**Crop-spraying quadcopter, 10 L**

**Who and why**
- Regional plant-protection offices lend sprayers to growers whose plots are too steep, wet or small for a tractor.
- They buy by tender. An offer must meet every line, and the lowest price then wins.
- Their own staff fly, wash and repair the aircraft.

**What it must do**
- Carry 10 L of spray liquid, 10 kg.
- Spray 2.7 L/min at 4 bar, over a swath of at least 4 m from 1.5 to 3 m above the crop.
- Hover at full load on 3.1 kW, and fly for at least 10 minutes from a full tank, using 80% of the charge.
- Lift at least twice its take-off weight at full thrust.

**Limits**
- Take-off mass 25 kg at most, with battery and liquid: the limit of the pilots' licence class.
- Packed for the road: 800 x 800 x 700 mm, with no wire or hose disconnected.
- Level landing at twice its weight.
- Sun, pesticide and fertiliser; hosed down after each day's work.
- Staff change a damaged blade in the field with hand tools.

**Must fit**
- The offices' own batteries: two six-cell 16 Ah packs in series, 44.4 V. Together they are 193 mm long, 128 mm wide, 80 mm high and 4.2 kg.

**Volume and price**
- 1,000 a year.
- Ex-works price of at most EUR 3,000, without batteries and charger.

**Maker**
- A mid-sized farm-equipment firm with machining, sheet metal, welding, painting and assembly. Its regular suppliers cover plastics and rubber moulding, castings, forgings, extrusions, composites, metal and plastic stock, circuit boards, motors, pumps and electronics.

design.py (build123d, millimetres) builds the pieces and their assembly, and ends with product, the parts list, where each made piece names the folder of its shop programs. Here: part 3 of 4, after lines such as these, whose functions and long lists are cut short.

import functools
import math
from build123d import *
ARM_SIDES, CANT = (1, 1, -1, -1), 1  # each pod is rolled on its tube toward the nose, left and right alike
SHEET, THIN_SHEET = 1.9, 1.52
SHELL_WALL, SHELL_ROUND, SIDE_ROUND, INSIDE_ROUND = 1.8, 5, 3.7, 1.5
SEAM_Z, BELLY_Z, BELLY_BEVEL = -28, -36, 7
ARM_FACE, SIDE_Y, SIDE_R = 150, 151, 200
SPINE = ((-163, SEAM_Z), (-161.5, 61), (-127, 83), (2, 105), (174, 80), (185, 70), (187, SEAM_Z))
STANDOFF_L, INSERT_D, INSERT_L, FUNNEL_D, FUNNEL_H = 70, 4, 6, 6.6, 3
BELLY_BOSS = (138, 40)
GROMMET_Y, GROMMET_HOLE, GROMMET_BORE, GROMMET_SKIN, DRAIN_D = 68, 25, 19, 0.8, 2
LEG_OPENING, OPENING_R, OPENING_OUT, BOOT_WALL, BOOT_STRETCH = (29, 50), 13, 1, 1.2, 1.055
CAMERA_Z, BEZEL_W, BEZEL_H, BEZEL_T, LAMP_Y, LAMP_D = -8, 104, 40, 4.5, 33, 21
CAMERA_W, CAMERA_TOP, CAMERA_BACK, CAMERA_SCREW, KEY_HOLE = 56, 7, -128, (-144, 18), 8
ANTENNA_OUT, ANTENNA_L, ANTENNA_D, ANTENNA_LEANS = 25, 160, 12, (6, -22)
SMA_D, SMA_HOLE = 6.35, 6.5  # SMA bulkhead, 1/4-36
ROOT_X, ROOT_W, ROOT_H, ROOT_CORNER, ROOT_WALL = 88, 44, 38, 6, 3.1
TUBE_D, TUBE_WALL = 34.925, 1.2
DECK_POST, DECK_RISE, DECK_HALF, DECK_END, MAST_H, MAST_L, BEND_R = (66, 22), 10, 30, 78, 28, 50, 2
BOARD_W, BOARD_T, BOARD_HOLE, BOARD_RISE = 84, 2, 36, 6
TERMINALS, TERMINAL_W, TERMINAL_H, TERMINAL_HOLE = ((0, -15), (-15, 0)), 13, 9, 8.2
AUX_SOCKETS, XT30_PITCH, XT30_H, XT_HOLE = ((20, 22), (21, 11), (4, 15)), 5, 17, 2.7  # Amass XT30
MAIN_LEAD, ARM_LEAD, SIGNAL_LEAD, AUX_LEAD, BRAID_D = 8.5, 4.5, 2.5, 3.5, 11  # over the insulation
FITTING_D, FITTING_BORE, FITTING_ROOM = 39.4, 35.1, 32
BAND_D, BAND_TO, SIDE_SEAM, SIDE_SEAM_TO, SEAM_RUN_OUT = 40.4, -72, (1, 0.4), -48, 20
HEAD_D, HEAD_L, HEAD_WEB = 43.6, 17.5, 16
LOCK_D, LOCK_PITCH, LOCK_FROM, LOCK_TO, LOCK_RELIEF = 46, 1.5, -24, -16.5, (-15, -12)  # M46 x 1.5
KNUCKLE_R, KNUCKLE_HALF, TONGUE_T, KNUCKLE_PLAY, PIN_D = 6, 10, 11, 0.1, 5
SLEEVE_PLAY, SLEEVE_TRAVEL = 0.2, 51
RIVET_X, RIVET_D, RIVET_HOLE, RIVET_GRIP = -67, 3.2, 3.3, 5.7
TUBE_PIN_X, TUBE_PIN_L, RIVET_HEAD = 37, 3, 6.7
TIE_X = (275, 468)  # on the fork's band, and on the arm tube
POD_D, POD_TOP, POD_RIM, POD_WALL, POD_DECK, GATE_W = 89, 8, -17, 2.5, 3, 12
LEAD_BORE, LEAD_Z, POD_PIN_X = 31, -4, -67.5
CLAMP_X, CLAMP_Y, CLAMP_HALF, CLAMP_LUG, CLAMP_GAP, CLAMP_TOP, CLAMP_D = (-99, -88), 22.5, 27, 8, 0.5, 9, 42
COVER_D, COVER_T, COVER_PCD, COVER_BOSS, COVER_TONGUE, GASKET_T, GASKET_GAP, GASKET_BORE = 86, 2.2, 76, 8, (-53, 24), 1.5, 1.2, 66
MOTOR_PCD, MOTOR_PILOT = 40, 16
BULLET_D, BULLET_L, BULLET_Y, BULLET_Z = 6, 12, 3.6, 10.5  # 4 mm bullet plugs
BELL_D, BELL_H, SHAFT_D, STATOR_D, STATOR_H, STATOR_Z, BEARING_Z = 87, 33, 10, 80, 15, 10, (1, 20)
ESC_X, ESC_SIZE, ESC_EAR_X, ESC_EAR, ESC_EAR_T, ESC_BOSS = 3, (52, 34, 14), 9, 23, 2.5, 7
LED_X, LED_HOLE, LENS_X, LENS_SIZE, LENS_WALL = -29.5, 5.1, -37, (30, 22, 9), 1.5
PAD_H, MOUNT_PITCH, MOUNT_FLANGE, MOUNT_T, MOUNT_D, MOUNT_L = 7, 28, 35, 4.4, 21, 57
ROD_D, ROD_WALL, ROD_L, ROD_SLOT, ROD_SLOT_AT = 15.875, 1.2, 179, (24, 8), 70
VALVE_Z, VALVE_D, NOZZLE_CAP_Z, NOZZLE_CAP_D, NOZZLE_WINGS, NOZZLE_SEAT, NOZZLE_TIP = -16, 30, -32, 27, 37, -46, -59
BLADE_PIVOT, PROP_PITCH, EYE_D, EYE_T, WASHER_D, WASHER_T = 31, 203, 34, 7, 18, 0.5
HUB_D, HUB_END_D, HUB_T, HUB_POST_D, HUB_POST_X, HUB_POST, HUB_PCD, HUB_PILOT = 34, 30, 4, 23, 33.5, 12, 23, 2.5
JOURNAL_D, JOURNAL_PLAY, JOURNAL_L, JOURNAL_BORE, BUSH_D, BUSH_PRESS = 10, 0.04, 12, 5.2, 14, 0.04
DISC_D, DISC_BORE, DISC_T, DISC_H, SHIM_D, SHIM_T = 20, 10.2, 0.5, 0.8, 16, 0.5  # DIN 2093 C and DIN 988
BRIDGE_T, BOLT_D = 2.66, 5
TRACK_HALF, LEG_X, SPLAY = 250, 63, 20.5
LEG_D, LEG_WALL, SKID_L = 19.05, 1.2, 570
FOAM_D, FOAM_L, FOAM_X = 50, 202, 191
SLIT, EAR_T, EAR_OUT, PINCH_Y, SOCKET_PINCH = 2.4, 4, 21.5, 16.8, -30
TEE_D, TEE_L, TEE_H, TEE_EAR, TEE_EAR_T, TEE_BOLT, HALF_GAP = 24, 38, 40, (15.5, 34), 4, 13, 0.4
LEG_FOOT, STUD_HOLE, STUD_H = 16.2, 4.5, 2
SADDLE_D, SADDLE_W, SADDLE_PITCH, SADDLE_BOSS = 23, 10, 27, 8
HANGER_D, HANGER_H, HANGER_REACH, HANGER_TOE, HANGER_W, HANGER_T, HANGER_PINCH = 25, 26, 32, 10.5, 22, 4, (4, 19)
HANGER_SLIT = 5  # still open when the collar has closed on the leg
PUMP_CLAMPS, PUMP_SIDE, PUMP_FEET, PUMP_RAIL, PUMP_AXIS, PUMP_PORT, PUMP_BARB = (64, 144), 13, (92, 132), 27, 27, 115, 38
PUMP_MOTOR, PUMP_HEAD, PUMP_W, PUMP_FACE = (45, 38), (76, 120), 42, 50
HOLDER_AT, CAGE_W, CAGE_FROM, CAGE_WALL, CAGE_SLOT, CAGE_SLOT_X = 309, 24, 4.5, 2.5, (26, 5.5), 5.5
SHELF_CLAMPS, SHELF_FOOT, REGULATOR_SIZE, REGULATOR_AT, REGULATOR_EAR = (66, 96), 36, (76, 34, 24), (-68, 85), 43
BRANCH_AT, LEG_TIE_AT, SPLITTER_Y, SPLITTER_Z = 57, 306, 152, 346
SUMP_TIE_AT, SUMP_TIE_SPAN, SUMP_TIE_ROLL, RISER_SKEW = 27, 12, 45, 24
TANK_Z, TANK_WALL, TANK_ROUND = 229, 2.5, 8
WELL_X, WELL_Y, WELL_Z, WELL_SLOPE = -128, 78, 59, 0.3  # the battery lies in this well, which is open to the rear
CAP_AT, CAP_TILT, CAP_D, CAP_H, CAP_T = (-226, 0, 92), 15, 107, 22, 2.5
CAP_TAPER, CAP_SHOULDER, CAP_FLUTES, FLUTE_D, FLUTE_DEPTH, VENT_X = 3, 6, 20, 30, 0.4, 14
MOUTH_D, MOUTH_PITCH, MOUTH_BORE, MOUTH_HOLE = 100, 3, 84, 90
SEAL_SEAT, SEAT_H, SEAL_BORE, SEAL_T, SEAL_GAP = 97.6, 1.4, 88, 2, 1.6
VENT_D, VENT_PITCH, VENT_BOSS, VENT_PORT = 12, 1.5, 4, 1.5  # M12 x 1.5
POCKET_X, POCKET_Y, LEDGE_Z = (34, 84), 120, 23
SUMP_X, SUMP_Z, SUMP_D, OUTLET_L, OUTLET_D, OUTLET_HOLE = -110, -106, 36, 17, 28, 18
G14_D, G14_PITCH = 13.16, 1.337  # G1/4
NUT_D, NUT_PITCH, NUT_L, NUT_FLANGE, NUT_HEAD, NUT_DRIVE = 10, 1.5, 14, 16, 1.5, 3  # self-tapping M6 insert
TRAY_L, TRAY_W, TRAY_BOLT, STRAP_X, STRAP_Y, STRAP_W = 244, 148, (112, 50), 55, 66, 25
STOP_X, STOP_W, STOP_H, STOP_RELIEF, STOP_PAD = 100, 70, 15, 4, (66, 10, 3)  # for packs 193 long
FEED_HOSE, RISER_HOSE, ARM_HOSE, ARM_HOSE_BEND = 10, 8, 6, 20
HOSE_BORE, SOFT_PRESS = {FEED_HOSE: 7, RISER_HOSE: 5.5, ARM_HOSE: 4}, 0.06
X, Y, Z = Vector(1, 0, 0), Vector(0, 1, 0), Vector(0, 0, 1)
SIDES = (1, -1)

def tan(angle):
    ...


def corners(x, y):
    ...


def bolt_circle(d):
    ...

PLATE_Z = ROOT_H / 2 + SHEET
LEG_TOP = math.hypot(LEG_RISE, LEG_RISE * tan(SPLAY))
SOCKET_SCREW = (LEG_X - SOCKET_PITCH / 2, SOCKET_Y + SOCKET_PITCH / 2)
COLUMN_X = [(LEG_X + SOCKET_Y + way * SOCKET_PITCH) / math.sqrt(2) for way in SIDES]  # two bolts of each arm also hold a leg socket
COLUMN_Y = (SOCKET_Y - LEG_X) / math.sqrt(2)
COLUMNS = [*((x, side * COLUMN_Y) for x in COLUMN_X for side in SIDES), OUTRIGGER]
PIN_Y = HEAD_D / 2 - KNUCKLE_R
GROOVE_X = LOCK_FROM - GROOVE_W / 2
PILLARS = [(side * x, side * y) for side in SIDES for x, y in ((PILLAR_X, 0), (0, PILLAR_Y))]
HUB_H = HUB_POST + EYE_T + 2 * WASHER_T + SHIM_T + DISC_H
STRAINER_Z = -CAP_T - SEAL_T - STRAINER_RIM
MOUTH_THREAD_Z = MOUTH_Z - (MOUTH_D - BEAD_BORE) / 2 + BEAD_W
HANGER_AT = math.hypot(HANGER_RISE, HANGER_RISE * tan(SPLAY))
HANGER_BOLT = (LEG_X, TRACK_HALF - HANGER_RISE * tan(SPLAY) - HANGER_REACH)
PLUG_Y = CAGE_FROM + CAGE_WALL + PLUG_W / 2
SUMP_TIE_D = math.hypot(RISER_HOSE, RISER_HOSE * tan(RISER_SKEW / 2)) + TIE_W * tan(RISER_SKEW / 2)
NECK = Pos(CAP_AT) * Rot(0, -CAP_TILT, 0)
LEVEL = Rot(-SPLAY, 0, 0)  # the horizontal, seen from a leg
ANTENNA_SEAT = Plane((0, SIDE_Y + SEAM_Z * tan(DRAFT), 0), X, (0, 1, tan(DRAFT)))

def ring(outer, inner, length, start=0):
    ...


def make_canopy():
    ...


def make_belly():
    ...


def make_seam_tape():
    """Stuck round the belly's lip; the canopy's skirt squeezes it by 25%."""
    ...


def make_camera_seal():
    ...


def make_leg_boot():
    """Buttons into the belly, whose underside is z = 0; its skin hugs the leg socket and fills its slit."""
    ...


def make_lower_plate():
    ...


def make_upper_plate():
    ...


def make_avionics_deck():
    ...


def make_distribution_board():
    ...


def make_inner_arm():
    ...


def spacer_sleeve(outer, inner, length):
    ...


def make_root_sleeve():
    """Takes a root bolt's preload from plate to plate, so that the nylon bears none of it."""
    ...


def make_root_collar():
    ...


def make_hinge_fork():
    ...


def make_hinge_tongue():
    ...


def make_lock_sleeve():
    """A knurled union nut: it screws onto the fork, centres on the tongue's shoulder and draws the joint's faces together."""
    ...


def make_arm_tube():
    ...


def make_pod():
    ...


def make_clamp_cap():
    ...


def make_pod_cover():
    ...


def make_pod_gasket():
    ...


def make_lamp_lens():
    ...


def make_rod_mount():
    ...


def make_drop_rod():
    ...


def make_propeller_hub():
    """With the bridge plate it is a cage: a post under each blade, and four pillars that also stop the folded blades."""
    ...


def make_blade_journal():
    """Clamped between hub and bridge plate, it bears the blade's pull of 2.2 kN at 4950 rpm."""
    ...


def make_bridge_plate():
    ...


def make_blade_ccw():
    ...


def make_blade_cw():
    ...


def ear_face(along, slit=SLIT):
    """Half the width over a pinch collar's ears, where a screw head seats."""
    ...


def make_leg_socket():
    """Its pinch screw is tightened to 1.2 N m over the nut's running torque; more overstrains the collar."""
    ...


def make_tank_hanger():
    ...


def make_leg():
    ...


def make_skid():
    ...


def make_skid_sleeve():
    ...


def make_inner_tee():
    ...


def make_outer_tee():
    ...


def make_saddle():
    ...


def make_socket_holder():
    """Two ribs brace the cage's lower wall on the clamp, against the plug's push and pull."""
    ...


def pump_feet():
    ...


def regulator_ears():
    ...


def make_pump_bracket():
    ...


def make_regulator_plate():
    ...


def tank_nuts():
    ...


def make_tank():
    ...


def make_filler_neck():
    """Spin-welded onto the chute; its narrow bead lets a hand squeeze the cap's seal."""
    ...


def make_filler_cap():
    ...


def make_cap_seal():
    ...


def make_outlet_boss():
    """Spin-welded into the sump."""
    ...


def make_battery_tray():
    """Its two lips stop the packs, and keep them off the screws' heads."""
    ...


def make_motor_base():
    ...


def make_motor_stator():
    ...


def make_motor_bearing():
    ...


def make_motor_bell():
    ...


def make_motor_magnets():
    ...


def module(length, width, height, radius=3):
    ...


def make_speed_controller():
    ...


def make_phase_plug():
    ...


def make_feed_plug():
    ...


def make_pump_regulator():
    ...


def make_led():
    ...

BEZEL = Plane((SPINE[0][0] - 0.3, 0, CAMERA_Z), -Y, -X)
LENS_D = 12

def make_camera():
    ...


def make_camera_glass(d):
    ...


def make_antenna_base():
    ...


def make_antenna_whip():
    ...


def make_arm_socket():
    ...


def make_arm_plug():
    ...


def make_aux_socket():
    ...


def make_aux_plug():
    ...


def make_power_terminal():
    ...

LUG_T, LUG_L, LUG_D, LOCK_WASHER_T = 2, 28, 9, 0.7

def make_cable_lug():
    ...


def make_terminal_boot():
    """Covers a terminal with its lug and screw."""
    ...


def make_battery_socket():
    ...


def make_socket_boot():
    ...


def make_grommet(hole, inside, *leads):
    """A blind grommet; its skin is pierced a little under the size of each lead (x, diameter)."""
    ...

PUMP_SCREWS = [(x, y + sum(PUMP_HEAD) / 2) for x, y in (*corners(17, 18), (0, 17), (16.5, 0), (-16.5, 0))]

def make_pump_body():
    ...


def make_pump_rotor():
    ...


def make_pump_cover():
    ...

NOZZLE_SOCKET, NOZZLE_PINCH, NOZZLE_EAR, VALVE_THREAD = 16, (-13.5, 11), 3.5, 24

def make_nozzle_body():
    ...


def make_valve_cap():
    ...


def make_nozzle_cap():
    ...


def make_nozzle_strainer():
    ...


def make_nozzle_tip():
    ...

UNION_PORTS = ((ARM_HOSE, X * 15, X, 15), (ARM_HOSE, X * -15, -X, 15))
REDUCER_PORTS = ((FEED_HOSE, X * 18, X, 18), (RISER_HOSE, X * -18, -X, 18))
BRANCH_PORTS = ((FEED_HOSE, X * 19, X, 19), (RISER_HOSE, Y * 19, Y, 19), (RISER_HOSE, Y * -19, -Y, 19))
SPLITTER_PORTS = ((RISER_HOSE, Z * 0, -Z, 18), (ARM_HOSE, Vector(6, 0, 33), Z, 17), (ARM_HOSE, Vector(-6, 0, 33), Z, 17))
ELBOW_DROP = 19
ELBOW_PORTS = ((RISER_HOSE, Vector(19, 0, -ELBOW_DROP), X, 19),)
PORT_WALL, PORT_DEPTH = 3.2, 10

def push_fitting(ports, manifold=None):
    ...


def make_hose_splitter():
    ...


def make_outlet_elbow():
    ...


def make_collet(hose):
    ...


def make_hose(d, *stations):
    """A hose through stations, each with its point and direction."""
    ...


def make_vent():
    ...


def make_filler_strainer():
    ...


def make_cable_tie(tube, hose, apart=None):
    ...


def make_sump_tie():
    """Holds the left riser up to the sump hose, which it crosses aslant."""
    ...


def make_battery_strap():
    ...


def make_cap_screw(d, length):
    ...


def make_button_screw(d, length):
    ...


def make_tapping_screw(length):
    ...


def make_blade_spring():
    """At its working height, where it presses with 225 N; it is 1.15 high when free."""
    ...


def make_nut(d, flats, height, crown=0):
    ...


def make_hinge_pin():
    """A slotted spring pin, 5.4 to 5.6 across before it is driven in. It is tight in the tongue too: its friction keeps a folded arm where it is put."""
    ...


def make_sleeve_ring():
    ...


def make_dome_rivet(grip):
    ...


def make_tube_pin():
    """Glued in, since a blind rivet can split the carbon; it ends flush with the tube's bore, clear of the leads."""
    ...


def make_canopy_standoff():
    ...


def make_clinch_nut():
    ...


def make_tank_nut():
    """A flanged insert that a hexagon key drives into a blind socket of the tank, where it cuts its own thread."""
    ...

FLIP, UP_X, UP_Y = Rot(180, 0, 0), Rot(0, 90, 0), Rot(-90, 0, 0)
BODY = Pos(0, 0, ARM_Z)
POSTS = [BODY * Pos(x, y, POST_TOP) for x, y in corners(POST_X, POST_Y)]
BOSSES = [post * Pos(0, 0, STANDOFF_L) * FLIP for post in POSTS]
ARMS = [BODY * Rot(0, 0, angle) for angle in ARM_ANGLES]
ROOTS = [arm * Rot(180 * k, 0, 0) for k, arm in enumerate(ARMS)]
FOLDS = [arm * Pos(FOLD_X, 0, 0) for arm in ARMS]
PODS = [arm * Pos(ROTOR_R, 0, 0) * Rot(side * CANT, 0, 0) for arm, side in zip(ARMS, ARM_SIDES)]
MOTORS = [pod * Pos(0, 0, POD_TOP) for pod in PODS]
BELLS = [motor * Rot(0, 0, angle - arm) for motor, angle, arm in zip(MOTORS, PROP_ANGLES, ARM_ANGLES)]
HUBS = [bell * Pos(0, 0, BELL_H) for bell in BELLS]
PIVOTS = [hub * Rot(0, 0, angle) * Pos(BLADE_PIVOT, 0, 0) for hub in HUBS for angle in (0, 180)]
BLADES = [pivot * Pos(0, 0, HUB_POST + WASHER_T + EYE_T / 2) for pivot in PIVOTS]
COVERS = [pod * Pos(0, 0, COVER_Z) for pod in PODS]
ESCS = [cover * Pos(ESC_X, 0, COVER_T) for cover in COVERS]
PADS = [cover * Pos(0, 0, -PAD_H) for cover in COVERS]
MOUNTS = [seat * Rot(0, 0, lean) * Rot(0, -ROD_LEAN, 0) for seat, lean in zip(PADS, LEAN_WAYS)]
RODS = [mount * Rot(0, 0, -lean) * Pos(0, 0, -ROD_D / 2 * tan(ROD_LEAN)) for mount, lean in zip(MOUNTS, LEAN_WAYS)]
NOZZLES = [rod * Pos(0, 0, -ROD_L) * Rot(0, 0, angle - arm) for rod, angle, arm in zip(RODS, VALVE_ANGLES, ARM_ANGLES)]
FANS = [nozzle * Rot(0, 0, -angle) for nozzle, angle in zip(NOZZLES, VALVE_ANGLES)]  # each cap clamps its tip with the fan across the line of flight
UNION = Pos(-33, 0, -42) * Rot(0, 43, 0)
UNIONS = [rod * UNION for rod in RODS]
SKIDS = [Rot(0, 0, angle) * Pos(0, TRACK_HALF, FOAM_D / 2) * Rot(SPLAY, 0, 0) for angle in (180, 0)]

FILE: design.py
LEGS = [skid * Pos(side * LEG_X, 0, 0) for skid in SKIDS for side in SIDES]
SOCKETS = [leg * Pos(0, 0, LEG_TOP) for leg in LEGS]
HANGERS = [leg * Pos(0, 0, HANGER_AT) for leg in LEGS]
PINCH_WAYS = [Rot(0, side * 90, 0) for side in 2 * SIDES]  # the heads of the pinch screws face away from the next leg
OUTBOARD, INBOARD, FORWARD = (Plane((0, 0, 0), Z.cross(way), way).location for way in (Y, -Y, -X))
OPPOSITE = Rot(0, 180, 0)
PUMP_FRAME, SHELF_FRAME, HOLDER = LEGS[3] * FORWARD, LEGS[2] * INBOARD, LEGS[1] * OUTBOARD * Pos(0, HOLDER_AT, 0)
SADDLES = [*(PUMP_FRAME * Pos(0, y, 0) for y in PUMP_CLAMPS), *(SHELF_FRAME * Pos(0, y, 0) for y in SHELF_CLAMPS)]
PUMP = PUMP_FRAME * Pos(PUMP_SIDE, 0, SADDLE_D / 2 + SHEET)
REGULATOR = SHELF_FRAME * Pos(*REGULATOR_AT, SADDLE_D / 2 + SHEET)
INLET = HOLDER * Pos(0, PLUG_Y, LEG_D / 2)
TANK = Pos(0, 0, TANK_Z)
CAP = TANK * NECK
TRAY = TANK * Pos(0, 0, WELL_Z + NUT_HEAD)
ELBOW = TANK * Pos(SUMP_X, 0, SUMP_Z - OUTLET_L) * Rot(0, 0, 90)
REDUCER = ELBOW * Pos(53, 0, -ELBOW_DROP)
BRANCH = PUMP * Pos(-BRANCH_AT - PUMP_SIDE, PUMP_PORT, PUMP_AXIS)
RISER_OUT = (LEG_D + RISER_HOSE) / 2
SPLITTERS = [Pos(-LEG_X, -side * SPLITTER_Y, SPLITTER_Z) * Rot(0, 0, 90 + 90 * side) for side in SIDES]
CROSSING = ELBOW * Pos(SUMP_TIE_AT, 0, -ELBOW_DROP) * Rot(-SUMP_TIE_ROLL, 0, 0) * Plane.YZ.location  # z along the sump hose, the left riser toward -y
BOARD = BODY * Rot(0, 0, 45) * Pos(0, 0, BOARD_RISE - ROOT_H / 2)
BOARD_TOP = BOARD * Pos(0, 0, BOARD_T)
OUTLETS = [arm * Pos(0, 0, BOARD_RISE + BOARD_T - ROOT_H / 2) for arm in ARMS]
LUGS = [BOARD_TOP * Pos(x, y, TERMINAL_H) * Rot(0, 0, -135) for x, y in TERMINALS]
LEAD_STOP = BODY * Pos(0, -GROMMET_Y, BELLY_Z + SHELL_WALL + 5.5)  # a tie behind the grommet takes a pull on the battery leads
DECK = BODY * Pos(0, 0, PLATE_Z + DECK_RISE)
PAD_T = 2  # foam tape under the flight controller
CONTROLLER_SIZE, POWER_MODULE_SIZE, RECEIVER_SIZE, SATELLITE_SIZE = (72, 48, 18), (54, 38, 14), (52, 38, 13), (44, 50, 14)
CONTROLLER = DECK * Pos(0, 0, THIN_SHEET + PAD_T)
SATELLITE = DECK * Pos(DECK_END + MAST_L / 2 + 2, 0, MAST_H + THIN_SHEET)
POWER_MODULE, RECEIVER = (BODY * Pos(0, side * 83, PLATE_Z) for side in SIDES)
ANTENNAS = [BODY * Rot(0, 0, angle) * ANTENNA_SEAT.location for angle in (180, 0)]
FITTINGS = [*((union, UNION_PORTS) for union in UNIONS), *((splitter, SPLITTER_PORTS) for splitter in SPLITTERS), (BRANCH, BRANCH_PORTS), (REDUCER, REDUCER_PORTS), (ELBOW, ELBOW_PORTS)]


def mouths(size):
    return [place * Plane(mouth, z_dir=out).location for place, ports in FITTINGS for hose, mouth, out, _ in ports if hose == size]


def at(place, *point):
    return [round(v, 3) for v in (place * Pos(*point)).position]


def way(place, direction):
    return [round(v, 6) for v in (place * Pos(direction)).position - place.position]


def copies(name, *numbers):
    return [f"{name}-{n}" for n in numbers]


def lot(name, size, index=0):
    """The index-th run of size copies."""
    return copies(name, *range(index * size + 1, (index + 1) * size + 1))


def put(names, direction=None, travel=40):
    step = {"put": [names] if isinstance(names, str) else names}
    return step | {"from": list(direction), "travel": travel} if direction is not None else step


def thread(d, pitch, start, end, male=False):
    return {"male": male, "d": d, "pitch": pitch, "from": list(start), "to": list(end)}


def tapped(d, places, start, end):
    return [thread(d, {3: 0.5, 4: 0.7, 5: 0.8, 6: 1}[d], (x, y, start), (x, y, end)) for x, y in places]


def station(place, point, direction, body="frame"):
    return [body, at(place, *point), way(place, Vector(direction).normalized())]


def cable(d, finish, *stations):
    return {"d": d, "finish": finish, "through": list(stations)}


def unit(name, material, finish, grams, **more):
    return {"bought": name, "material": material, "finish": finish, "grams": grams, **more}


if __name__ == "__main__":
    def each(piece, places):
        return [place * piece for place in places]

    def straight(place, start, direction, length=PORT_DEPTH + 4):
        return [station(place, Vector(start) + direction * run, direction) for run in (0, length)]

    def pinches(collars, y, heights, side=Pos(), slit=SLIT):
        return [collar * Pos(0, y, z) * out * side * Pos(0, 0, ear_face(z, slit)) for collar, out in zip(collars, PINCH_WAYS) for z in heights]

    saddle, spacer = make_saddle(), functools.partial(ring, 6, 3)
    barbs = [Vector(side * (PUMP_BARB - PORT_DEPTH), PUMP_PORT, PUMP_AXIS) for side in SIDES]
    nozzle_hose = make_hose(ARM_HOSE, *straight(UNION, X * (15 - PORT_DEPTH), X), *straight(Pos(), Z * -(ROD_SLOT_AT + 24), -Z, ROD_L - ROD_SLOT_AT - 24 - NOZZLE_SOCKET + PORT_DEPTH))
    sump_hose = make_hose(RISER_HOSE, station(ELBOW, (19 - PORT_DEPTH, 0, -ELBOW_DROP), X), station(REDUCER, (PORT_DEPTH - 18, 0, 0), X))
    suction_hose = make_hose(FEED_HOSE, *straight(REDUCER, X * (18 - PORT_DEPTH), X), *straight(PUMP, barbs[0] + X * (PORT_DEPTH + 4), -X))
    pressure_hose = make_hose(FEED_HOSE, station(PUMP, barbs[1], -X), station(BRANCH, (19 - PORT_DEPTH, 0, 0), -X))
    up_leg = lambda k: [*straight(LEGS[3 * k], (0, RISER_OUT, LEG_TIE_AT - 4), Z, 8), *straight(SPLITTERS[k], Z * -3, Z, PORT_DEPTH + 3)]
    right_riser = make_hose(RISER_HOSE, *straight(BRANCH, Y * (19 - PORT_DEPTH), Y), station(LEGS[3], (-20, 18, HANGER_AT + 10), (0.15, -0.05, 1)), *up_leg(1))
    left_riser = make_hose(RISER_HOSE, *straight(BRANCH, Y * (PORT_DEPTH - 19), -Y), station(LEGS[3], (-52, 8, 34), (-0.15, -1, -0.2)), station(LEGS[3], (-62, -62, 32), (-0.08, -1, 0.35)),
                           station(CROSSING, (0, -SUMP_TIE_SPAN, 0), (-tan(RISER_SKEW), 0, -1)), station(TANK, (-82, -102, -98), (0, -1, 0.85)), station(TANK, (-81, -163, -8), (0, -0.2, 1)),
                           station(LEGS[0], (16.5, 9, HANGER_AT + 14), (-0.12, 0.25, 1)), *up_leg(0))

    assembly = Compound(children=[
        BODY * make_canopy(),  # Canopy-1
        BODY * make_belly(),  # Belly-1
        BODY * Pos(0, 0, -PLATE_Z) * make_lower_plate(),  # Lower plate-1
        BODY * Pos(0, 0, ROOT_H / 2) * make_upper_plate(),  # Upper plate-1
        *each(ring(INSERT_D, 3, INSERT_L, -INSERT_L), BOSSES),  # Canopy insert
        *each(make_canopy_standoff(), BOSSES),  # Canopy standoff
        *each(make_button_screw(3, 6), [post * Pos(0, 0, -SHELL_WALL) * FLIP for post in POSTS]),  # Canopy screw
        *each(make_tapping_screw(9.5), [BODY * Pos(x, y, -ROOT_H / 2) for x, y in corners(*BELLY_BOSS)]),  # Belly screw
        BODY * make_seam_tape(),  # Seam tape-1
        BODY * Pos(0, -GROMMET_Y, BELLY_Z) * make_grommet(GROMMET_HOLE, GROMMET_BORE, *((side * MAIN_LEAD / 2, MAIN_LEAD) for side in SIDES)),  # Grommet-1
        BODY * Pos(0, GROMMET_Y, BELLY_Z) * make_grommet(GROMMET_HOLE, GROMMET_BORE, (-2, AUX_LEAD), (2, SIGNAL_LEAD)),  # Pump grommet-1
        *each(make_grommet(KEY_HOLE, 5), [BODY * Pos(CAMERA_SCREW[0], side * CAMERA_SCREW[1], BELLY_Z) for side in SIDES]),  # Blind grommet
        *each(make_leg_boot(), [socket * LEVEL * Pos(0, OPENING_OUT, BELLY_Z + PLATE_Z) for socket in SOCKETS]),  # Leg boot
        BODY * Plane(X * (SPINE[0][0] + SHELL_WALL), -Y, -X).location * make_camera_seal(),  # Camera seal-1
        BODY * make_camera(),  # Camera-1
        BODY * BEZEL.location * make_camera_glass(LENS_D),  # Camera lens-1
        *each(make_camera_glass(LAMP_D), [BODY * BEZEL.location * Pos(side * LAMP_Y, 0, 0) for side in SIDES]),  # Headlamp glass
        *each(make_button_screw(3, 8), [BODY * Pos(CAMERA_SCREW[0], side * CAMERA_SCREW[1], -PLATE_Z) * FLIP for side in SIDES]),  # Camera screw
        *each(make_antenna_base(), ANTENNAS),  # Antenna base
        *each(make_antenna_whip(), [place * Pos(0, 0, ANTENNA_OUT) * Rot(0, 0, lean) * Rot(90, 0, 0) for place, lean in zip(ANTENNAS, ANTENNA_LEANS)]),  # Antenna whip
        *each(make_nut(SMA_D, 8, 2), [place * Pos(0, 0, -SHELL_WALL - 0.04) * FLIP for place in ANTENNAS]),  # Antenna nut
        BOARD * make_distribution_board(),  # Distribution board-1
        *each(spacer(BOARD_RISE), [BOARD * Pos(x, y, -BOARD_RISE) for x, y in corners(BOARD_HOLE, BOARD_HOLE)]),  # Board spacer
        *each(make_button_screw(3, 16), [BOARD * Pos(x, y, -BOARD_RISE - SHEET) * FLIP for x, y in corners(BOARD_HOLE, BOARD_HOLE)]),  # Board screw
        *each(make_nut(3, 5.5, 2.4, 1.6), [BOARD_TOP * Pos(x, y) for x, y in corners(BOARD_HOLE, BOARD_HOLE)]),  # Board nut
        *each(make_arm_socket(), OUTLETS),  # Arm socket
        *each(make_arm_plug(), OUTLETS),  # Arm plug
        *each(make_aux_socket(), [BOARD_TOP * Pos(x, y) for x, y in AUX_SOCKETS]),  # Aux socket
        *each(make_aux_plug(), [BOARD_TOP * Pos(x, y) for x, y in AUX_SOCKETS]),  # Aux plug
        *each(make_power_terminal(), [BOARD_TOP * Pos(x, y) for x, y in TERMINALS]),  # Power terminal
        *each(make_cable_lug(), LUGS),  # Cable lug
        *each(ring(11, 6.4, LOCK_WASHER_T), [lug * Pos(0, 0, LUG_T) for lug in LUGS]),  # Terminal washer
        *each(make_button_screw(6, 10), [lug * Pos(0, 0, LUG_T + LOCK_WASHER_T) for lug in LUGS]),  # Terminal screw
        *each(make_terminal_boot(), [lug * Pos(0, 0, -TERMINAL_H) for lug in LUGS]),  # Terminal boot
        DECK * make_avionics_deck(),  # Avionics deck-1
        *each(spacer(DECK_RISE), [BODY * Pos(x, y, PLATE_Z) for x, y in corners(*DECK_POST)]),  # Deck spacer
        *each(make_button_screw(3, 6), [place * Pos(x, y) for place in (BODY * Pos(0, 0, ROOT_H / 2) * FLIP, DECK * Pos(0, 0, THIN_SHEET)) for x, y in corners(*DECK_POST)]),  # Deck screw
        CONTROLLER * Pos(0, 0, -PAD_T) * module(*CONTROLLER_SIZE[:2], PAD_T),  # Damping pad-1
        CONTROLLER * module(*CONTROLLER_SIZE),  # Flight controller-1
        POWER_MODULE * module(*POWER_MODULE_SIZE),  # Power module-1
        RECEIVER * module(*RECEIVER_SIZE),  # Receiver-1
        SATELLITE * module(*SATELLITE_SIZE, 15),  # Satellite unit-1
        *each(make_inner_arm(), ROOTS),  # Inner arm
        *each(make_root_sleeve(), [root * Pos(x, y, -ROOT_H / 2) for root in ROOTS for x, y in COLUMNS]),  # Root sleeve
        *each(make_root_collar(), [arm * Pos(ARM_FACE + 0.2, 0, 0) for arm in ARMS]),  # Root collar
        *each(make_cap_screw(4, 50), [arm * Pos(x, side * COLUMN_Y, PLATE_Z) for arm in ARMS for x in COLUMN_X for side in SIDES] + [BODY * Pos(x, y, PLATE_Z) for x, y in corners(*SOCKET_SCREW)]),  # Root bolt
        *each(make_nut(4, 7, 3.2, 1.8), [arm * Pos(x, -(-1) ** k * COLUMN_Y, -PLATE_Z) * FLIP for k, arm in enumerate(ARMS) for x in COLUMN_X]),  # Root nut
        *each(make_hinge_fork(), FOLDS),  # Hinge fork
        *each(make_hinge_tongue(), FOLDS),  # Hinge tongue
        *each(make_hinge_pin(), [fold * Pos(0, PIN_Y, KNUCKLE_HALF) * Rot(0, 0, 90) for fold in FOLDS]),  # Hinge pin
        *each(make_dome_rivet(RIVET_GRIP), [fold * Pos(RIVET_X, 0, -FITTING_D / 2) * FLIP for fold in FOLDS]),  # Fork rivet
        *each(make_tube_pin(), [fold * Pos(TUBE_PIN_X, 0, TUBE_WALL - TUBE_D / 2) * FLIP for fold in FOLDS]),  # Tube pin
        *each(make_sleeve_ring(), [fold * Pos(GROOVE_X, 0, 0) * UP_X for fold in FOLDS]),  # Sleeve ring
        *each(make_lock_sleeve(), FOLDS),  # Lock sleeve
        *each(make_arm_tube(), [fold * Pos(HEAD_WEB, 0, 0) * UP_X * Rot(0, 0, 90 - 90 * side) for fold, side in zip(FOLDS, ARM_SIDES)]),  # Arm tube
        *each(make_pod(), PODS),  # Pod
        *each(make_tube_pin(), [pod * Pos(POD_PIN_X, 0, TUBE_WALL - TUBE_D / 2) * FLIP for pod in PODS]),  # Pod pin
        *each(make_clamp_cap(), [pod * Pos(sum(CLAMP_X) / 2, 0, 0) for pod in PODS]),  # Clamp cap
        *each(make_cap_screw(3, 16), [pod * Pos(x, side * CLAMP_Y, CLAMP_TOP) for pod in PODS for x in CLAMP_X for side in SIDES]),  # Clamp screw
        *each(make_motor_base(), MOTORS),  # Motor base
        *each(make_motor_stator(), MOTORS),  # Motor stator
        *each(make_motor_bearing(), [motor * Pos(0, 0, z) for motor in MOTORS for z in BEARING_Z]),  # Motor bearing
        *each(make_motor_bell(), BELLS),  # Motor bell
        *each(make_motor_magnets(), BELLS),  # Motor magnets
        *each(make_cap_screw(4, 8), [motor * Pos(x, y, -POD_DECK) * FLIP for motor in MOTORS for x, y in bolt_circle(MOTOR_PCD)]),  # Motor screw
        *each(make_pod_gasket(), [pod * Pos(0, 0, POD_RIM - (GASKET_T + GASKET_GAP) / 2) for pod in PODS]),  # Pod gasket
        *each(make_pod_cover(), COVERS),  # Pod cover
        *each(make_button_screw(3, 10), [cover * Pos(x, y) * FLIP for cover in COVERS for x, y in bolt_circle(COVER_PCD)]),  # Cover screw
        *each(make_speed_controller(), ESCS),  # Speed controller
        *each(make_phase_plug(), ESCS),  # Phase plug
        *each(make_feed_plug(), [esc * Pos(-ESC_SIZE[0] / 2, side * BULLET_Y, BULLET_Z) * UP_X * FLIP for esc in ESCS for side in SIDES]),  # Feed plug
        *each(make_button_screw(3, 8), [cover * Pos(ESC_EAR_X, side * ESC_EAR, COVER_T + ESC_BOSS + ESC_EAR_T) for cover in COVERS for side in SIDES]),  # Controller screw
        *each(make_led(), [cover * Pos(LED_X, 0, COVER_T + 1) * FLIP for cover in COVERS]),  # Status LED
        *each(make_lamp_lens(), [cover * Pos(LENS_X, 0, 0) for cover in COVERS]),  # Lamp lens
        *each(make_propeller_hub(), HUBS),  # Propeller hub
        *each(make_cap_screw(3, 10), [hub * Pos(x, y, HUB_T) for hub in HUBS for x, y in bolt_circle(HUB_PCD)]),  # Hub screw
        *each(make_blade_cw(), BLADES[0:2] + BLADES[4:6]),  # Blade CW
        *each(make_blade_ccw(), BLADES[2:4] + BLADES[6:8]),  # Blade CCW
        *each(spacer_sleeve(BUSH_D + BUSH_PRESS, JOURNAL_D, EYE_T), [place * Pos(0, 0, -EYE_T / 2) for place in BLADES]),  # Blade bush
        *each(make_blade_journal(), [pivot * Pos(0, 0, HUB_H - JOURNAL_L) for pivot in PIVOTS]),  # Blade journal
        *each(ring(WASHER_D, DISC_BORE, WASHER_T), [pivot * Pos(0, 0, HUB_POST + z) for pivot in PIVOTS for z in (0, WASHER_T + EYE_T)]),  # Blade washer
        *each(ring(SHIM_D, JOURNAL_D, SHIM_T), [pivot * Pos(0, 0, HUB_H - DISC_H - SHIM_T) for pivot in PIVOTS]),  # Blade shim
        *each(make_blade_spring(), [pivot * Pos(0, 0, HUB_H - DISC_H) for pivot in PIVOTS]),  # Blade spring
        *each(make_bridge_plate(), [hub * Pos(0, 0, HUB_H) for hub in HUBS]),  # Bridge plate
        *each(make_button_screw(3, 8), [hub * Pos(x, y, HUB_H + BRIDGE_T) for hub in HUBS for x, y in PILLARS]),  # Bridge screw
        *each(make_button_screw(BOLT_D, 22), [pivot * Pos(0, 0, HUB_H + BRIDGE_T) for pivot in PIVOTS]),  # Blade bolt
        *each(make_rod_mount(), MOUNTS),  # Rod mount
        *each(make_cap_screw(3, 10), [seat * Pos(0, side * MOUNT_PITCH / 2, -MOUNT_T) * FLIP for seat in PADS for side in SIDES]),  # Mount screw
        *each(make_drop_rod(), RODS),  # Drop rod
        *each(make_nozzle_body(), NOZZLES),  # Nozzle body
        *each(make_valve_cap(), [nozzle * Pos(0, 0, VALVE_Z) * UP_X for nozzle in NOZZLES]),  # Valve cap
        *each(make_nozzle_cap(), NOZZLES),  # Nozzle cap
        *each(make_nozzle_strainer(), NOZZLES),  # Nozzle strainer
        *each(make_nozzle_tip(), FANS),  # Nozzle tip
        *each(make_collet(ARM_HOSE), [nozzle * Pos(0, 0, NOZZLE_SOCKET) for nozzle in NOZZLES]),  # Nozzle collet
        *each(make_button_screw(3, 12), [nozzle * Pos(NOZZLE_PINCH[0], NOZZLE_EAR, NOZZLE_PINCH[1]) * UP_Y for nozzle in NOZZLES]),  # Nozzle screw
        *each(make_nut(3, 5.5, 2.4, 1.6), [nozzle * Pos(NOZZLE_PINCH[0], -NOZZLE_EAR, NOZZLE_PINCH[1]) * UP_Y * FLIP for nozzle in NOZZLES]),  # Nozzle nut
        *each(make_leg_socket(), SOCKETS),  # Leg socket
        *each(make_nut(4, 7, 3.2, 1.8), pinches(SOCKETS, -PINCH_Y, [SOCKET_PINCH], FLIP)),  # Socket pinch nut
        *each(make_cap_screw(4, 16), pinches(SOCKETS, -PINCH_Y, [SOCKET_PINCH])),  # Socket pinch screw
        *each(make_leg(), [leg * Pos(0, 0, LEG_FOOT) for leg in LEGS]),  # Leg
        *each(make_skid(), [skid * UP_X for skid in SKIDS]),  # Skid
        *each(make_skid_sleeve(), [skid * Pos(side * FOAM_X, 0, 0) * UP_X for skid in SKIDS for side in SIDES]),  # Skid sleeve
        *each(make_outer_tee(), [leg * OUTBOARD for leg in LEGS]),  # Outer tee
        *each(make_inner_tee(), [leg * INBOARD for leg in LEGS]),  # Inner tee
        *each(make_button_screw(3, 14), [leg * OUTBOARD * Pos(side * TEE_EAR[0], TEE_EAR[1], TEE_EAR_T) for leg in LEGS for side in SIDES]),  # Tee screw
        *each(make_tapping_screw(22), [leg * INBOARD * Pos(0, TEE_BOLT, TEE_D / 2 + 0.5) for leg in LEGS]),  # Skid screw
        *each(make_nut(3, 5.5, 2.4, 1.6), [leg * INBOARD * Pos(side * TEE_EAR[0], TEE_EAR[1], TEE_EAR_T) for leg in LEGS for side in SIDES]),  # Tee nut
        *each(make_tank_hanger(), HANGERS),  # Tank hanger
        *each(make_button_screw(3, 20), pinches(HANGERS, PINCH_Y, HANGER_PINCH, slit=HANGER_SLIT)),  # Hanger screw
        *each(make_nut(3, 5.5, 2.4, 1.6), pinches(HANGERS, PINCH_Y, HANGER_PINCH, FLIP, HANGER_SLIT)),  # Hanger nut
        TANK * make_tank(),  # Tank-1
        *each(make_tank_nut(), [TANK * Pos(p) for p in tank_nuts()]),  # Tank nut
        *each(make_button_screw(6, 16), [TANK * Pos(x, y, LEDGE_Z + NUT_HEAD + HANGER_T) for x, y in corners(*HANGER_BOLT)]),  # Tank bolt
        TRAY * make_battery_tray(),  # Battery tray-1
        *each(make_button_screw(6, 12), [TRAY * Pos(x, y, THIN_SHEET) for x, y in corners(*TRAY_BOLT)]),  # Tray screw
        *each(make_battery_strap(), [TRAY * Pos(side * STRAP_X, 0, 0) for side in SIDES]),  # Battery strap
        *each(module(*STOP_PAD), [TRAY * Rot(0, 0, angle) * Pos(STOP_X, 0, STOP_H - STOP_PAD[1] / 2) * FORWARD for angle in (0, 180)]),  # Stop pad
        CAP * make_filler_neck(),  # Filler neck-1
        CAP * make_filler_cap(),  # Filler cap-1
        CAP * Pos(0, 0, -CAP_T - SEAL_T) * make_cap_seal(),  # Cap seal-1
        CAP * Pos(VENT_X, 0, 0) * make_vent(),  # Vent-1
        CAP * Pos(0, 0, STRAINER_Z) * make_filler_strainer(),  # Filler strainer-1
        TANK * Pos(SUMP_X, 0, SUMP_Z) * make_outlet_boss(),  # Outlet boss-1
        *each(saddle, [*SADDLES, *(place * OPPOSITE for place in (*SADDLES, HOLDER))]),  # Saddle
        *each(make_button_screw(3, 30), [place * Pos(side * SADDLE_PITCH / 2, 0, SADDLE_D / 2 + SHEET) for place in (*SADDLES, HOLDER) for side in SIDES]),  # Saddle screw
        *each(make_nut(3, 5.5, 2.4, 1.6), [place * OPPOSITE * Pos(side * SADDLE_PITCH / 2, 0, SADDLE_D / 2) for place in (*SADDLES, HOLDER) for side in SIDES]),  # Saddle nut
        PUMP_FRAME * Pos(0, 0, SADDLE_D / 2) * make_pump_bracket(),  # Pump bracket-1
        SHELF_FRAME * Pos(0, 0, SADDLE_D / 2) * make_regulator_plate(),  # Regulator plate-1
        *each(make_clinch_nut(), [frame * Pos(x, y, SADDLE_D / 2) * FLIP for frame, holes in ((PUMP_FRAME, pump_feet()), (SHELF_FRAME, regulator_ears())) for x, y in holes]),  # Clinch nut
        *each(make_button_screw(4, 10), [frame * Pos(x, y, SADDLE_D / 2 + SHEET + 4) for frame, holes in ((PUMP_FRAME, pump_feet()), (SHELF_FRAME, regulator_ears())) for x, y in holes]),  # Foot screw
        PUMP * make_pump_body(),  # Pump body-1
        PUMP * make_pump_cover(),  # Pump cover-1
        *each(make_button_screw(3, 10), [PUMP * Pos(x, y, PUMP_FACE + 4) for x, y in PUMP_SCREWS]),  # Pump screw
        PUMP * make_pump_rotor(),  # Pump rotor-1
        REGULATOR * make_pump_regulator(),  # Pump regulator-1
        HOLDER * make_socket_holder(),  # Socket holder-1
        INLET * make_battery_socket(),  # Battery socket-1
        INLET * make_socket_boot(),  # Socket boot-1
        *each(push_fitting(UNION_PORTS), UNIONS),  # Hose union
        *each(make_hose_splitter(), SPLITTERS),  # Hose splitter
        BRANCH * push_fitting(BRANCH_PORTS),  # Hose tee-1
        REDUCER * push_fitting(REDUCER_PORTS),  # Hose reducer-1
        ELBOW * make_outlet_elbow(),  # Outlet elbow-1
        *each(make_collet(ARM_HOSE), mouths(ARM_HOSE)),  # Small collet
        *each(make_collet(RISER_HOSE), mouths(RISER_HOSE)),  # Middle collet
        *each(make_collet(FEED_HOSE), mouths(FEED_HOSE)),  # Large collet
        *each(nozzle_hose, RODS),  # Nozzle hose
        sump_hose,  # Sump hose-1
        suction_hose,  # Suction hose-1
        pressure_hose,  # Pressure hose-1
        right_riser,  # Right riser-1
        left_riser,  # Left riser-1
        *each(ring(FEED_HOSE + 1.4, FEED_HOSE, 5, -2.5), [PUMP * Pos(barb + X * side * PORT_DEPTH / 2) * UP_X for barb, side in zip(barbs, SIDES)]),  # Hose clip
        *each(make_cable_tie(BAND_D, ARM_HOSE), [arm * Plane.YZ.offset(TIE_X[0]).location for arm in ARMS]),  # Fork tie
        *each(make_cable_tie(TUBE_D, ARM_HOSE), [arm * Plane.YZ.offset(TIE_X[1]).location for arm in ARMS]),  # Arm tie
        *each(make_cable_tie(LEG_D, RISER_HOSE), [leg * Pos(0, 0, LEG_TIE_AT) for leg in (LEGS[0], *LEGS[2:])]),  # Leg tie
        CROSSING * Pos(0, (RISER_HOSE - SUMP_TIE_D) / 2, 0) * Rot(0, RISER_SKEW / 2, 0) * make_sump_tie(),  # Sump tie-1
        LEAD_STOP * Pos(-MAIN_LEAD / 2, 0, 0) * Rot(0, 0, 90) * make_cable_tie(MAIN_LEAD, MAIN_LEAD),  # Lead tie-1
    ])

    BLACK, CLEAR, ANODISED, PAINTED, STEEL = "#161616 plastic", "#d5d8e0 plastic", "black anodised", "black paint", "stainless steel"
    NATURAL = "#ebe6de plastic"
    NYLON, BAR, PLATE, CAST = "PA6-GF30", "aluminium 6061-T6", "aluminium 5052-H32", "aluminium A380"
    CARBON = "carbon fibre"  # with a glass skin where it meets aluminium
    made = {
        "Canopy": ("ASA", "#f47a30 plastic"), "Belly": ("ASA", "#f47a30 plastic"), "Lower plate": (CARBON, BLACK), "Upper plate": (CARBON, BLACK),
        "Avionics deck": (PLATE, ANODISED), "Distribution board": ("FR4", "green plastic"), "Inner arm": (NYLON, BLACK), "Root collar": ("rubber EPDM", "black rubber"),
        "Root sleeve": (BAR, "aluminium"), "Leg boot": ("rubber EPDM", "black rubber"), "Camera seal": ("rubber EPDM", "black rubber"), "Blade journal": ("stainless steel 303", STEEL),
        "Hinge fork": (BAR, ANODISED), "Hinge tongue": (BAR, ANODISED), "Lock sleeve": (BAR, ANODISED), "Arm tube": (CARBON, BLACK),
        "Pod": (CAST, PAINTED), "Clamp cap": ("aluminium 6063-T6", ANODISED), "Pod cover": (CAST, PAINTED), "Pod gasket": ("rubber EPDM", "black rubber"), "Lamp lens": ("PC", "clear"),
        "Propeller hub": (BAR, ANODISED), "Bridge plate": (BAR, ANODISED),
        "Rod mount": (NYLON, BLACK), "Drop rod": (CARBON, BLACK), "Leg socket": (CAST, PAINTED), "Leg": (CARBON, BLACK), "Skid": (CARBON, BLACK),
        "Skid sleeve": ("foam", "black rubber"), "Outer tee": (NYLON, BLACK), "Inner tee": (NYLON, BLACK), "Tank hanger": (NYLON, BLACK), "Saddle": (NYLON, BLACK), "Socket holder": (NYLON, BLACK),
        "Pump bracket": (PLATE, ANODISED), "Regulator plate": (PLATE, ANODISED), "Battery tray": (PLATE, "aluminium"),
        **dict.fromkeys(("Tank", "Outlet boss"), ("HDPE", NATURAL)),
    }
    MOTOR = "brushless outrunner motor 8015, 120 KV, 44.4 V, 60 A, 140 N thrust"
    PUMP_UNIT = "diaphragm pump with motor, 12 V 35 W, 3.8 L/min, 8 bar"
    NOZZLE = "spray nozzle with 6 mm push-in port, anti-drip valve, strainer, quick cap and 110-015 fan tip"
    TANK_CAP = "vented tank screw cap M100 x 3, with FKM gasket and breather valve"
    CAMERA = "FPV camera with two LED lamps, 12 to 60 V, 5 W"
    ANTENNA = "whip antenna 2.4 GHz with SMA bulkhead"
    INLET_UNIT = "anti-spark battery connector with 10 mm contacts, 250 A"
    ESC = "potted brushless speed controller with current limit, keyed MR60 phase plug and bullet plugs, 12S 44.4 V, 80 A"
    XT60, XT30, PUSH_IN = "XT60 connector pair, 60 A", "XT30 connector pair, 15 A", "push-in hose fitting, acetal, 10 bar"
    standard = {  # screws in tapped metal take medium threadlocker, but for the terminals and the canopy
        "Canopy screw": "ISO7380 M3x6", "Canopy insert": "INSERT M3x6", "Belly screw": "TAPPING 2.9x9.5", "Camera screw": "ISO7380 M3x8", "Board screw": "ISO7380 M3x16",
        "Terminal screw": "ISO7380 M6x10", "Deck screw": "ISO7380 M3x6", "Root bolt": "ISO4762 M4x50", "Root nut": "ISO10511 M4", "Blade bolt": "ISO7380 M5x22", "Bridge screw": "ISO7380 M3x8",
        "Clamp screw": "ISO4762 M3x16", "Motor screw": "ISO4762 M4x8", "Cover screw": "ISO7380 M3x10", "Controller screw": "ISO7380 M3x8", "Hub screw": "ISO4762 M3x10",
        "Mount screw": "ISO4762 M3x10", "Nozzle screw": "ISO7380 M3x12", "Socket pinch screw": "ISO4762 M4x16", "Socket pinch nut": "ISO10511 M4", "Tee screw": "ISO7380 M3x14",
        "Skid screw": "TAPPING 2.9x22", "Hanger screw": "ISO7380 M3x20", "Tank bolt": "ISO7380 M6x16", "Tray screw": "ISO7380 M6x12", "Saddle screw": "ISO7380 M3x30",
        "Foot screw": "ISO7380 M4x10", "Pump screw": "ISO7380 M3x10", "Clinch nut": "CLINCH M4", **dict.fromkeys(("Board nut", "Tee nut", "Hanger nut", "Saddle nut", "Nozzle nut"), "ISO10511 M3"),
    }
    pieces = {name: {"folder": name.lower().replace(" ", "_"), "material": material, "finish": finish} for name, (material, finish) in made.items()}
    pieces |= {name: {"bought": size, "finish": STEEL} for name, size in standard.items()}
    pieces["Canopy insert"]["finish"] = "brass"
    pieces["Blade bolt"]["finish"] = pieces["Bridge screw"]["finish"] = "blackened steel"
    pieces |= {
        "Motor base": unit(MOTOR, "aluminium 7075", ANODISED, 55, threads=tapped(4, bolt_circle(MOTOR_PCD), 0, 6)),
        "Motor stator": unit(MOTOR, "copper on silicon steel", "copper", 250),
        "Motor bearing": unit(MOTOR, "bearing steel", "steel", 9),
        "Motor bell": unit(MOTOR, "aluminium and steel", ANODISED, 120, threads=tapped(3, bolt_circle(HUB_PCD), BELL_H, BELL_H - 6.5)),
        "Motor magnets": unit(MOTOR, "NdFeB", "nickel", 42),
        "Speed controller": unit(ESC, "aluminium", "dark grey paint", 55), "Phase plug": unit(ESC, "PA6", "yellow plastic", 4), "Feed plug": unit(ESC, "brass", BLACK, 1.5),
        "Status LED": {"bought": "LED 5", "finish": "clear"},
        "Fork rivet": unit("blind rivet 3.2 x 10, dome, aluminium, grip 5 to 7", "aluminium AlMg3.5", ANODISED, 0.45, set=True),

        **{name: unit("plain pin 3.2 x 3, stainless", "stainless steel 304", STEEL, 0.19) for name in ("Tube pin", "Pod pin")},
        "Hinge pin": unit("slotted spring pin ISO 8752 5 x 20, heavy duty, 17.54 kN", "stainless steel 420", STEEL, 1.8),
        "Sleeve ring": {"bought": "ORING 42x2", "material": "rubber NBR", "finish": "black rubber"},
        **{f"Blade {hand}": unit(f"folding propeller blade 28 x 8 inch, {hand}, fibre-filled nylon, sold as a balanced pair", NYLON, BLACK, 55) for hand in ("CW", "CCW")},
        "Blade washer": unit("PTFE thrust washer 10.2 x 18 x 0.5", "ptfe", "white plastic", 0.2),
        "Blade bush": unit("plain bush 10 x 14 x 7, solid bronze", "bronze CuSn8", "bronze", 4.6),
        "Blade shim": unit("shim ring 10 x 16 x 0.5, stainless, DIN 988", "stainless spring steel 301", STEEL, 0.48),
        "Blade spring": unit("disc spring DIN 2093 C, 20 x 10.2 x 0.5, 254 N, stainless", "stainless spring steel 301", STEEL, 0.91, flexible=True),
        "Terminal washer": unit("serrated lock washer DIN 6798 A, 6.4 x 11 x 0.7", "phosphor bronze", "tin", 0.4),
        "Canopy standoff": unit("male-female hexagon pillar M3 x 70 + 6, 5.5 across flats, aluminium", "aluminium", ANODISED, 5,
                                threads=[thread(3, 0.5, Z * -0.75, Z * -INSERT_L, True), *tapped(3, [(0, 0)], STANDOFF_L, STANDOFF_L - INSERT_L)]),
        "Nozzle body": unit(NOZZLE, "PP", BLACK, 18, threads=[thread(VALVE_THREAD, 1.5, (18, 0, VALVE_Z), (11.6, 0, VALVE_Z), True)]),
        "Valve cap": unit(NOZZLE, "PP", BLACK, 7, threads=[thread(VALVE_THREAD, 1.5, Z * 11.6, Z * 18)]), "Nozzle cap": unit(NOZZLE, "pom", "#0c9468 plastic", 7),
        "Nozzle strainer": unit(NOZZLE, "PP", "white plastic", 1), "Nozzle tip": unit(NOZZLE, "pom", "#0c9468 plastic", 1), "Nozzle collet": unit(NOZZLE, "pom", "#1c46c8 plastic", 0.3),
        "Camera": unit(CAMERA, "ABS", BLACK, 60, threads=tapped(3, [(CAMERA_SCREW[0], side * CAMERA_SCREW[1]) for side in SIDES], -ROOT_H / 2, 8 - ROOT_H / 2)),
        "Camera lens": unit(CAMERA, "glass", "#4a4f55 plastic", 1), "Headlamp glass": unit(CAMERA, "glass", "#f4f2e4 plastic", 3),
        "Antenna base": unit(ANTENNA, "brass", BLACK, 8, threads=[thread(SMA_D, 0.706, (0, 0, 0), (0, 0, -9), True)]),
        "Antenna whip": unit(ANTENNA, "TPE", BLACK, 14),
        "Antenna nut": unit("SMA panel nut 1/4-36", "brass", "brass", 0.5, threads=[thread(SMA_D, 0.706, (0, 0, 0), (0, 0, 2))]),
        **{name: unit("rubber grommet, blind, for a 25 mm hole, 25 x 19, 2 mm panel", "rubber", "black rubber", 3.3, flexible=True) for name in ("Grommet", "Pump grommet")},
        "Blind grommet": unit("rubber grommet, blind, for an 8 mm hole, 8 x 5, 2 mm panel", "rubber", "black rubber", 0.5, flexible=True),
        "Seam tape": unit("self-adhesive closed-cell EPDM foam tape 4 x 2", "foam", "black rubber", 1.5, flexible=True),
        "Stop pad": unit("self-adhesive foam pad 66 x 10 x 3", "foam", "black rubber", 0.4),
        "Terminal boot": unit("insulating boot for an M6 terminal and its lug", "silicone", "black rubber", 2.2),
        "Board spacer": unit("aluminium round spacer M3 x 6, threaded, outside 6", "aluminium", "plain aluminium", 0.36, threads=tapped(3, [(0, 0)], 0, BOARD_RISE)),
        "Deck spacer": unit("aluminium round spacer M3 x 10, threaded, outside 6", "aluminium", "plain aluminium", 0.61, threads=tapped(3, [(0, 0)], 0, DECK_RISE)),
        "Arm socket": unit(XT60, "PA6", "yellow plastic", 4), "Arm plug": unit(XT60, "PA6", "yellow plastic", 4),
        "Aux socket": unit(XT30, "PA6", "yellow plastic", 1), "Aux plug": unit(XT30, "PA6", "yellow plastic", 1),
        "Power terminal": unit("solder-in power terminal M6, 250 A", "brass", "tin", 9, threads=tapped(6, [(0, 0)], TERMINAL_H, 1)),
        "Cable lug": unit("copper cable lug for 16 mm2, M6 ring terminal", "copper", "tin", 8),
        "Battery socket": unit(INLET_UNIT, "PA6", "#f2a23a plastic", 36), "Socket boot": unit(INLET_UNIT, "PA6", BLACK, 8),
        "Damping pad": unit("double-sided foam tape 72 x 48 x 2", "foam", "dark grey rubber", 2),
        "Flight controller": unit("flight controller with IMU and barometer, 5 V 3 W", "aluminium", "dark grey paint", 87),
        "Power module": unit("power module, 12S in, 5 V 5 A out", "aluminium", "dark grey paint", 41),
        "Receiver": unit("radio and video receiver 2.4 GHz, 5 V 1 W", "ABS", "dark blue plastic", 25),
        "Satellite unit": unit("GNSS receiver with compass, 5 V 0.5 W", "ABS", "white plastic", 35),
        "Pump body": unit(PUMP_UNIT, "PP", BLACK, 210, threads=tapped(3, PUMP_SCREWS, PUMP_FACE, PUMP_FACE - 8)),
        "Pump cover": unit(PUMP_UNIT, "PP", "#d9b93c plastic", 10), "Pump rotor": unit(PUMP_UNIT, "steel", "copper", 85),
        "Pump regulator": unit("pump regulator, 15 to 60 V in, 12 V 6 A out", "ABS", "#f2601c plastic", 72),
        "Tank nut": unit("self-tapping flanged insert for plastics, M6 inside, 10 x 1.5 outside, stainless", "stainless steel 316", STEEL, 7,
                         threads=[thread(NUT_D, -NUT_PITCH, (0, 0, 0), Z * -NUT_L, True), *tapped(6, [(0, 0)], NUT_HEAD - NUT_DRIVE, -NUT_L)]),
        "Filler neck": unit("moulded spin-weld filler neck M100 x 3 for polyethylene tanks", "HDPE", NATURAL, 38, threads=[thread(MOUTH_D, MOUTH_PITCH, Z * MOUTH_THREAD_Z, Z * -CAP_H, True)]),
        "Filler cap": unit(TANK_CAP, "PP", "#1558d6 plastic", 35, threads=[thread(MOUTH_D, MOUTH_PITCH, Z * -CAP_H, Z * MOUTH_THREAD_Z), thread(VENT_D, VENT_PITCH, X * VENT_X, (VENT_X, 0, -CAP_T - VENT_BOSS))]),
        "Cap seal": unit(TANK_CAP, "rubber FKM", "black rubber", 5),
        "Vent": unit(TANK_CAP, "PP", "#f2f2f2 plastic", 2, threads=[thread(VENT_D, VENT_PITCH, (0, 0, 0), (0, 0, -8), True)]),
        "Filler strainer": unit("tank inlet strainer basket 84 mm, 30 mesh", "PP", "white plastic", 8),
        "Battery strap": unit("hook-and-loop strap 25 x 600", "webbing", "light grey fabric", 9, flexible=True),
        **{name: unit("cable tie 4.8 x 200, nylon, 220 N", "pa66", BLACK, grams, flexible=True) for name, grams in (("Fork tie", 1), ("Arm tie", 1), ("Leg tie", 0.8), ("Lead tie", 0.5), ("Sump tie", 0.5))},
        **{name: unit(PUSH_IN, "pom", BLACK, grams) for name, grams in (("Hose union", 4), ("Hose splitter", 7), ("Hose tee", 9), ("Hose reducer", 6))},
        "Outlet elbow": unit(PUSH_IN, "pom", BLACK, 9, threads=[thread(G14_D, G14_PITCH, (0, 0, 0), (0, 0, 7), True)]),
        **{name: unit(PUSH_IN, "pom", "#1c46c8 plastic", 0.3) for name in ("Small collet", "Middle collet", "Large collet")},
        **{name: unit(f"polyurethane hose {d} x {HOSE_BORE[d]}, 10 bar", "TPU", CLEAR, grams, flexible=True, tube=d) for name, d, grams in (
            ("Nozzle hose", ARM_HOSE, 3), ("Sump hose", RISER_HOSE, 1), ("Suction hose", FEED_HOSE, 5), ("Pressure hose", FEED_HOSE, 1.5), ("Right riser", RISER_HOSE, 7), ("Left riser", RISER_HOSE, 23))},
        "Hose clip": unit("stepless hose clip 10 mm", "stainless steel 304", "blackened steel", 1),
    }
    pieces["Hinge fork"]["threads"] = [thread(LOCK_D, LOCK_PITCH, X * LOCK_TO, X * LOCK_FROM, True)]
    pieces["Lock sleeve"]["threads"] = [thread(LOCK_D, LOCK_PITCH, X * LOCK_FROM, X * LOCK_RELIEF[0])]

    bodies = {"frame": [], "cap": ["Filler cap-1", "Cap seal-1", "Vent-1"], "pump shaft": ["Pump rotor-1"]}
    joints = [
        {"name": "filler", "type": "screw", "on": "frame", "moves": "cap", "at": at(CAP, 0, 0, 0), "axis": way(CAP, Z), "pitch": MOUTH_PITCH, "range": [0, 2520], "comes_out": True},
        {"name": "pump", "type": "hinge", "on": "frame", "moves": "pump shaft", "at": at(PUMP, 0, PUMP_HEAD[0], PUMP_AXIS), "axis": way(PUMP, Y)},
    ]
    drives = [{"joint": "pump", "by": ["Pump body-1", "Pump rotor-1"], "rated": 0.1, "peak": 0.2, "speed": 18000}]
    stops, stowed = [], {}
    joins = [
        ["Damping pad-1", "Avionics deck-1", "glue"], ["Flight controller-1", "Damping pad-1", "glue"],  # the pad is self-adhesive
        ["Satellite unit-1", "Avionics deck-1", "glue"], ["Power module-1", "Upper plate-1", "glue"], ["Receiver-1", "Upper plate-1", "glue"],  # thin double-sided tape, which peels off
        ["Outlet boss-1", "Tank-1", "weld"], ["Filler neck-1", "Tank-1", "weld"],  # spin welds
        ["Cap seal-1", "Filler cap-1", "press"], ["Filler strainer-1", "Filler neck-1", "rests"],
        *([insert, "Canopy-1", "press"] for insert in lot("Canopy insert", 4)),  # knurled, and melted in
        *([part, "Distribution board-1", "solder"] for part in lot("Arm socket", 4) + lot("Aux socket", 3) + lot("Power terminal", 2)),
        ["Seam tape-1", "Belly-1", "glue"], *([foam, "Battery tray-1", "glue"] for foam in lot("Stop pad", 2)),  # self-adhesive
        ["Camera seal-1", "Camera-1", "press"], *([boot, terminal, "press"] for boot, terminal in zip(lot("Terminal boot", 2), lot("Power terminal", 2))),
        *([strap, "Battery tray-1", "tie"] for strap in lot("Battery strap", 2)),
        *([nut, "Pump bracket-1" if k < 4 else "Regulator plate-1", "press"] for k, nut in enumerate(lot("Clinch nut", 6))),  # clinched: the sheet flows into the nut's groove
        *([half, f"Leg-{leg}", "clamp"] for half, leg in zip([*lot("Saddle", 9), "Socket holder-1"], (4, 4, 3, 3, 4, 4, 3, 3, 2, 2))),
        *([tie, f"Leg-{leg}", "tie"] for tie, leg in zip(lot("Leg tie", 3), (1, 3, 4))), ["Sump tie-1", "Sump hose-1", "tie"], ["Sump tie-1", "Left riser-1", "tie"],
        *([f"{hose}-1", fitting, "press"] for hose, *ends in (
            ("Sump hose", "Outlet elbow-1", "Hose reducer-1"), ("Suction hose", "Hose reducer-1", "Pump body-1"), ("Pressure hose", "Pump body-1", "Hose tee-1"),
            ("Left riser", "Hose tee-1", "Hose splitter-1"), ("Right riser", "Hose tee-1", "Hose splitter-2")) for fitting in ends),  # a push-in fitting grips by its collet's teeth and seals by its O-ring
        ["Hose clip-1", "Suction hose-1", "clamp"], ["Hose clip-2", "Pressure hose-1", "clamp"],
    ]
    root_steps, arm_steps, propeller_steps, tee_steps = [], [], [], []
    UNLOCKED = 360 * SLEEVE_TRAVEL / LOCK_PITCH
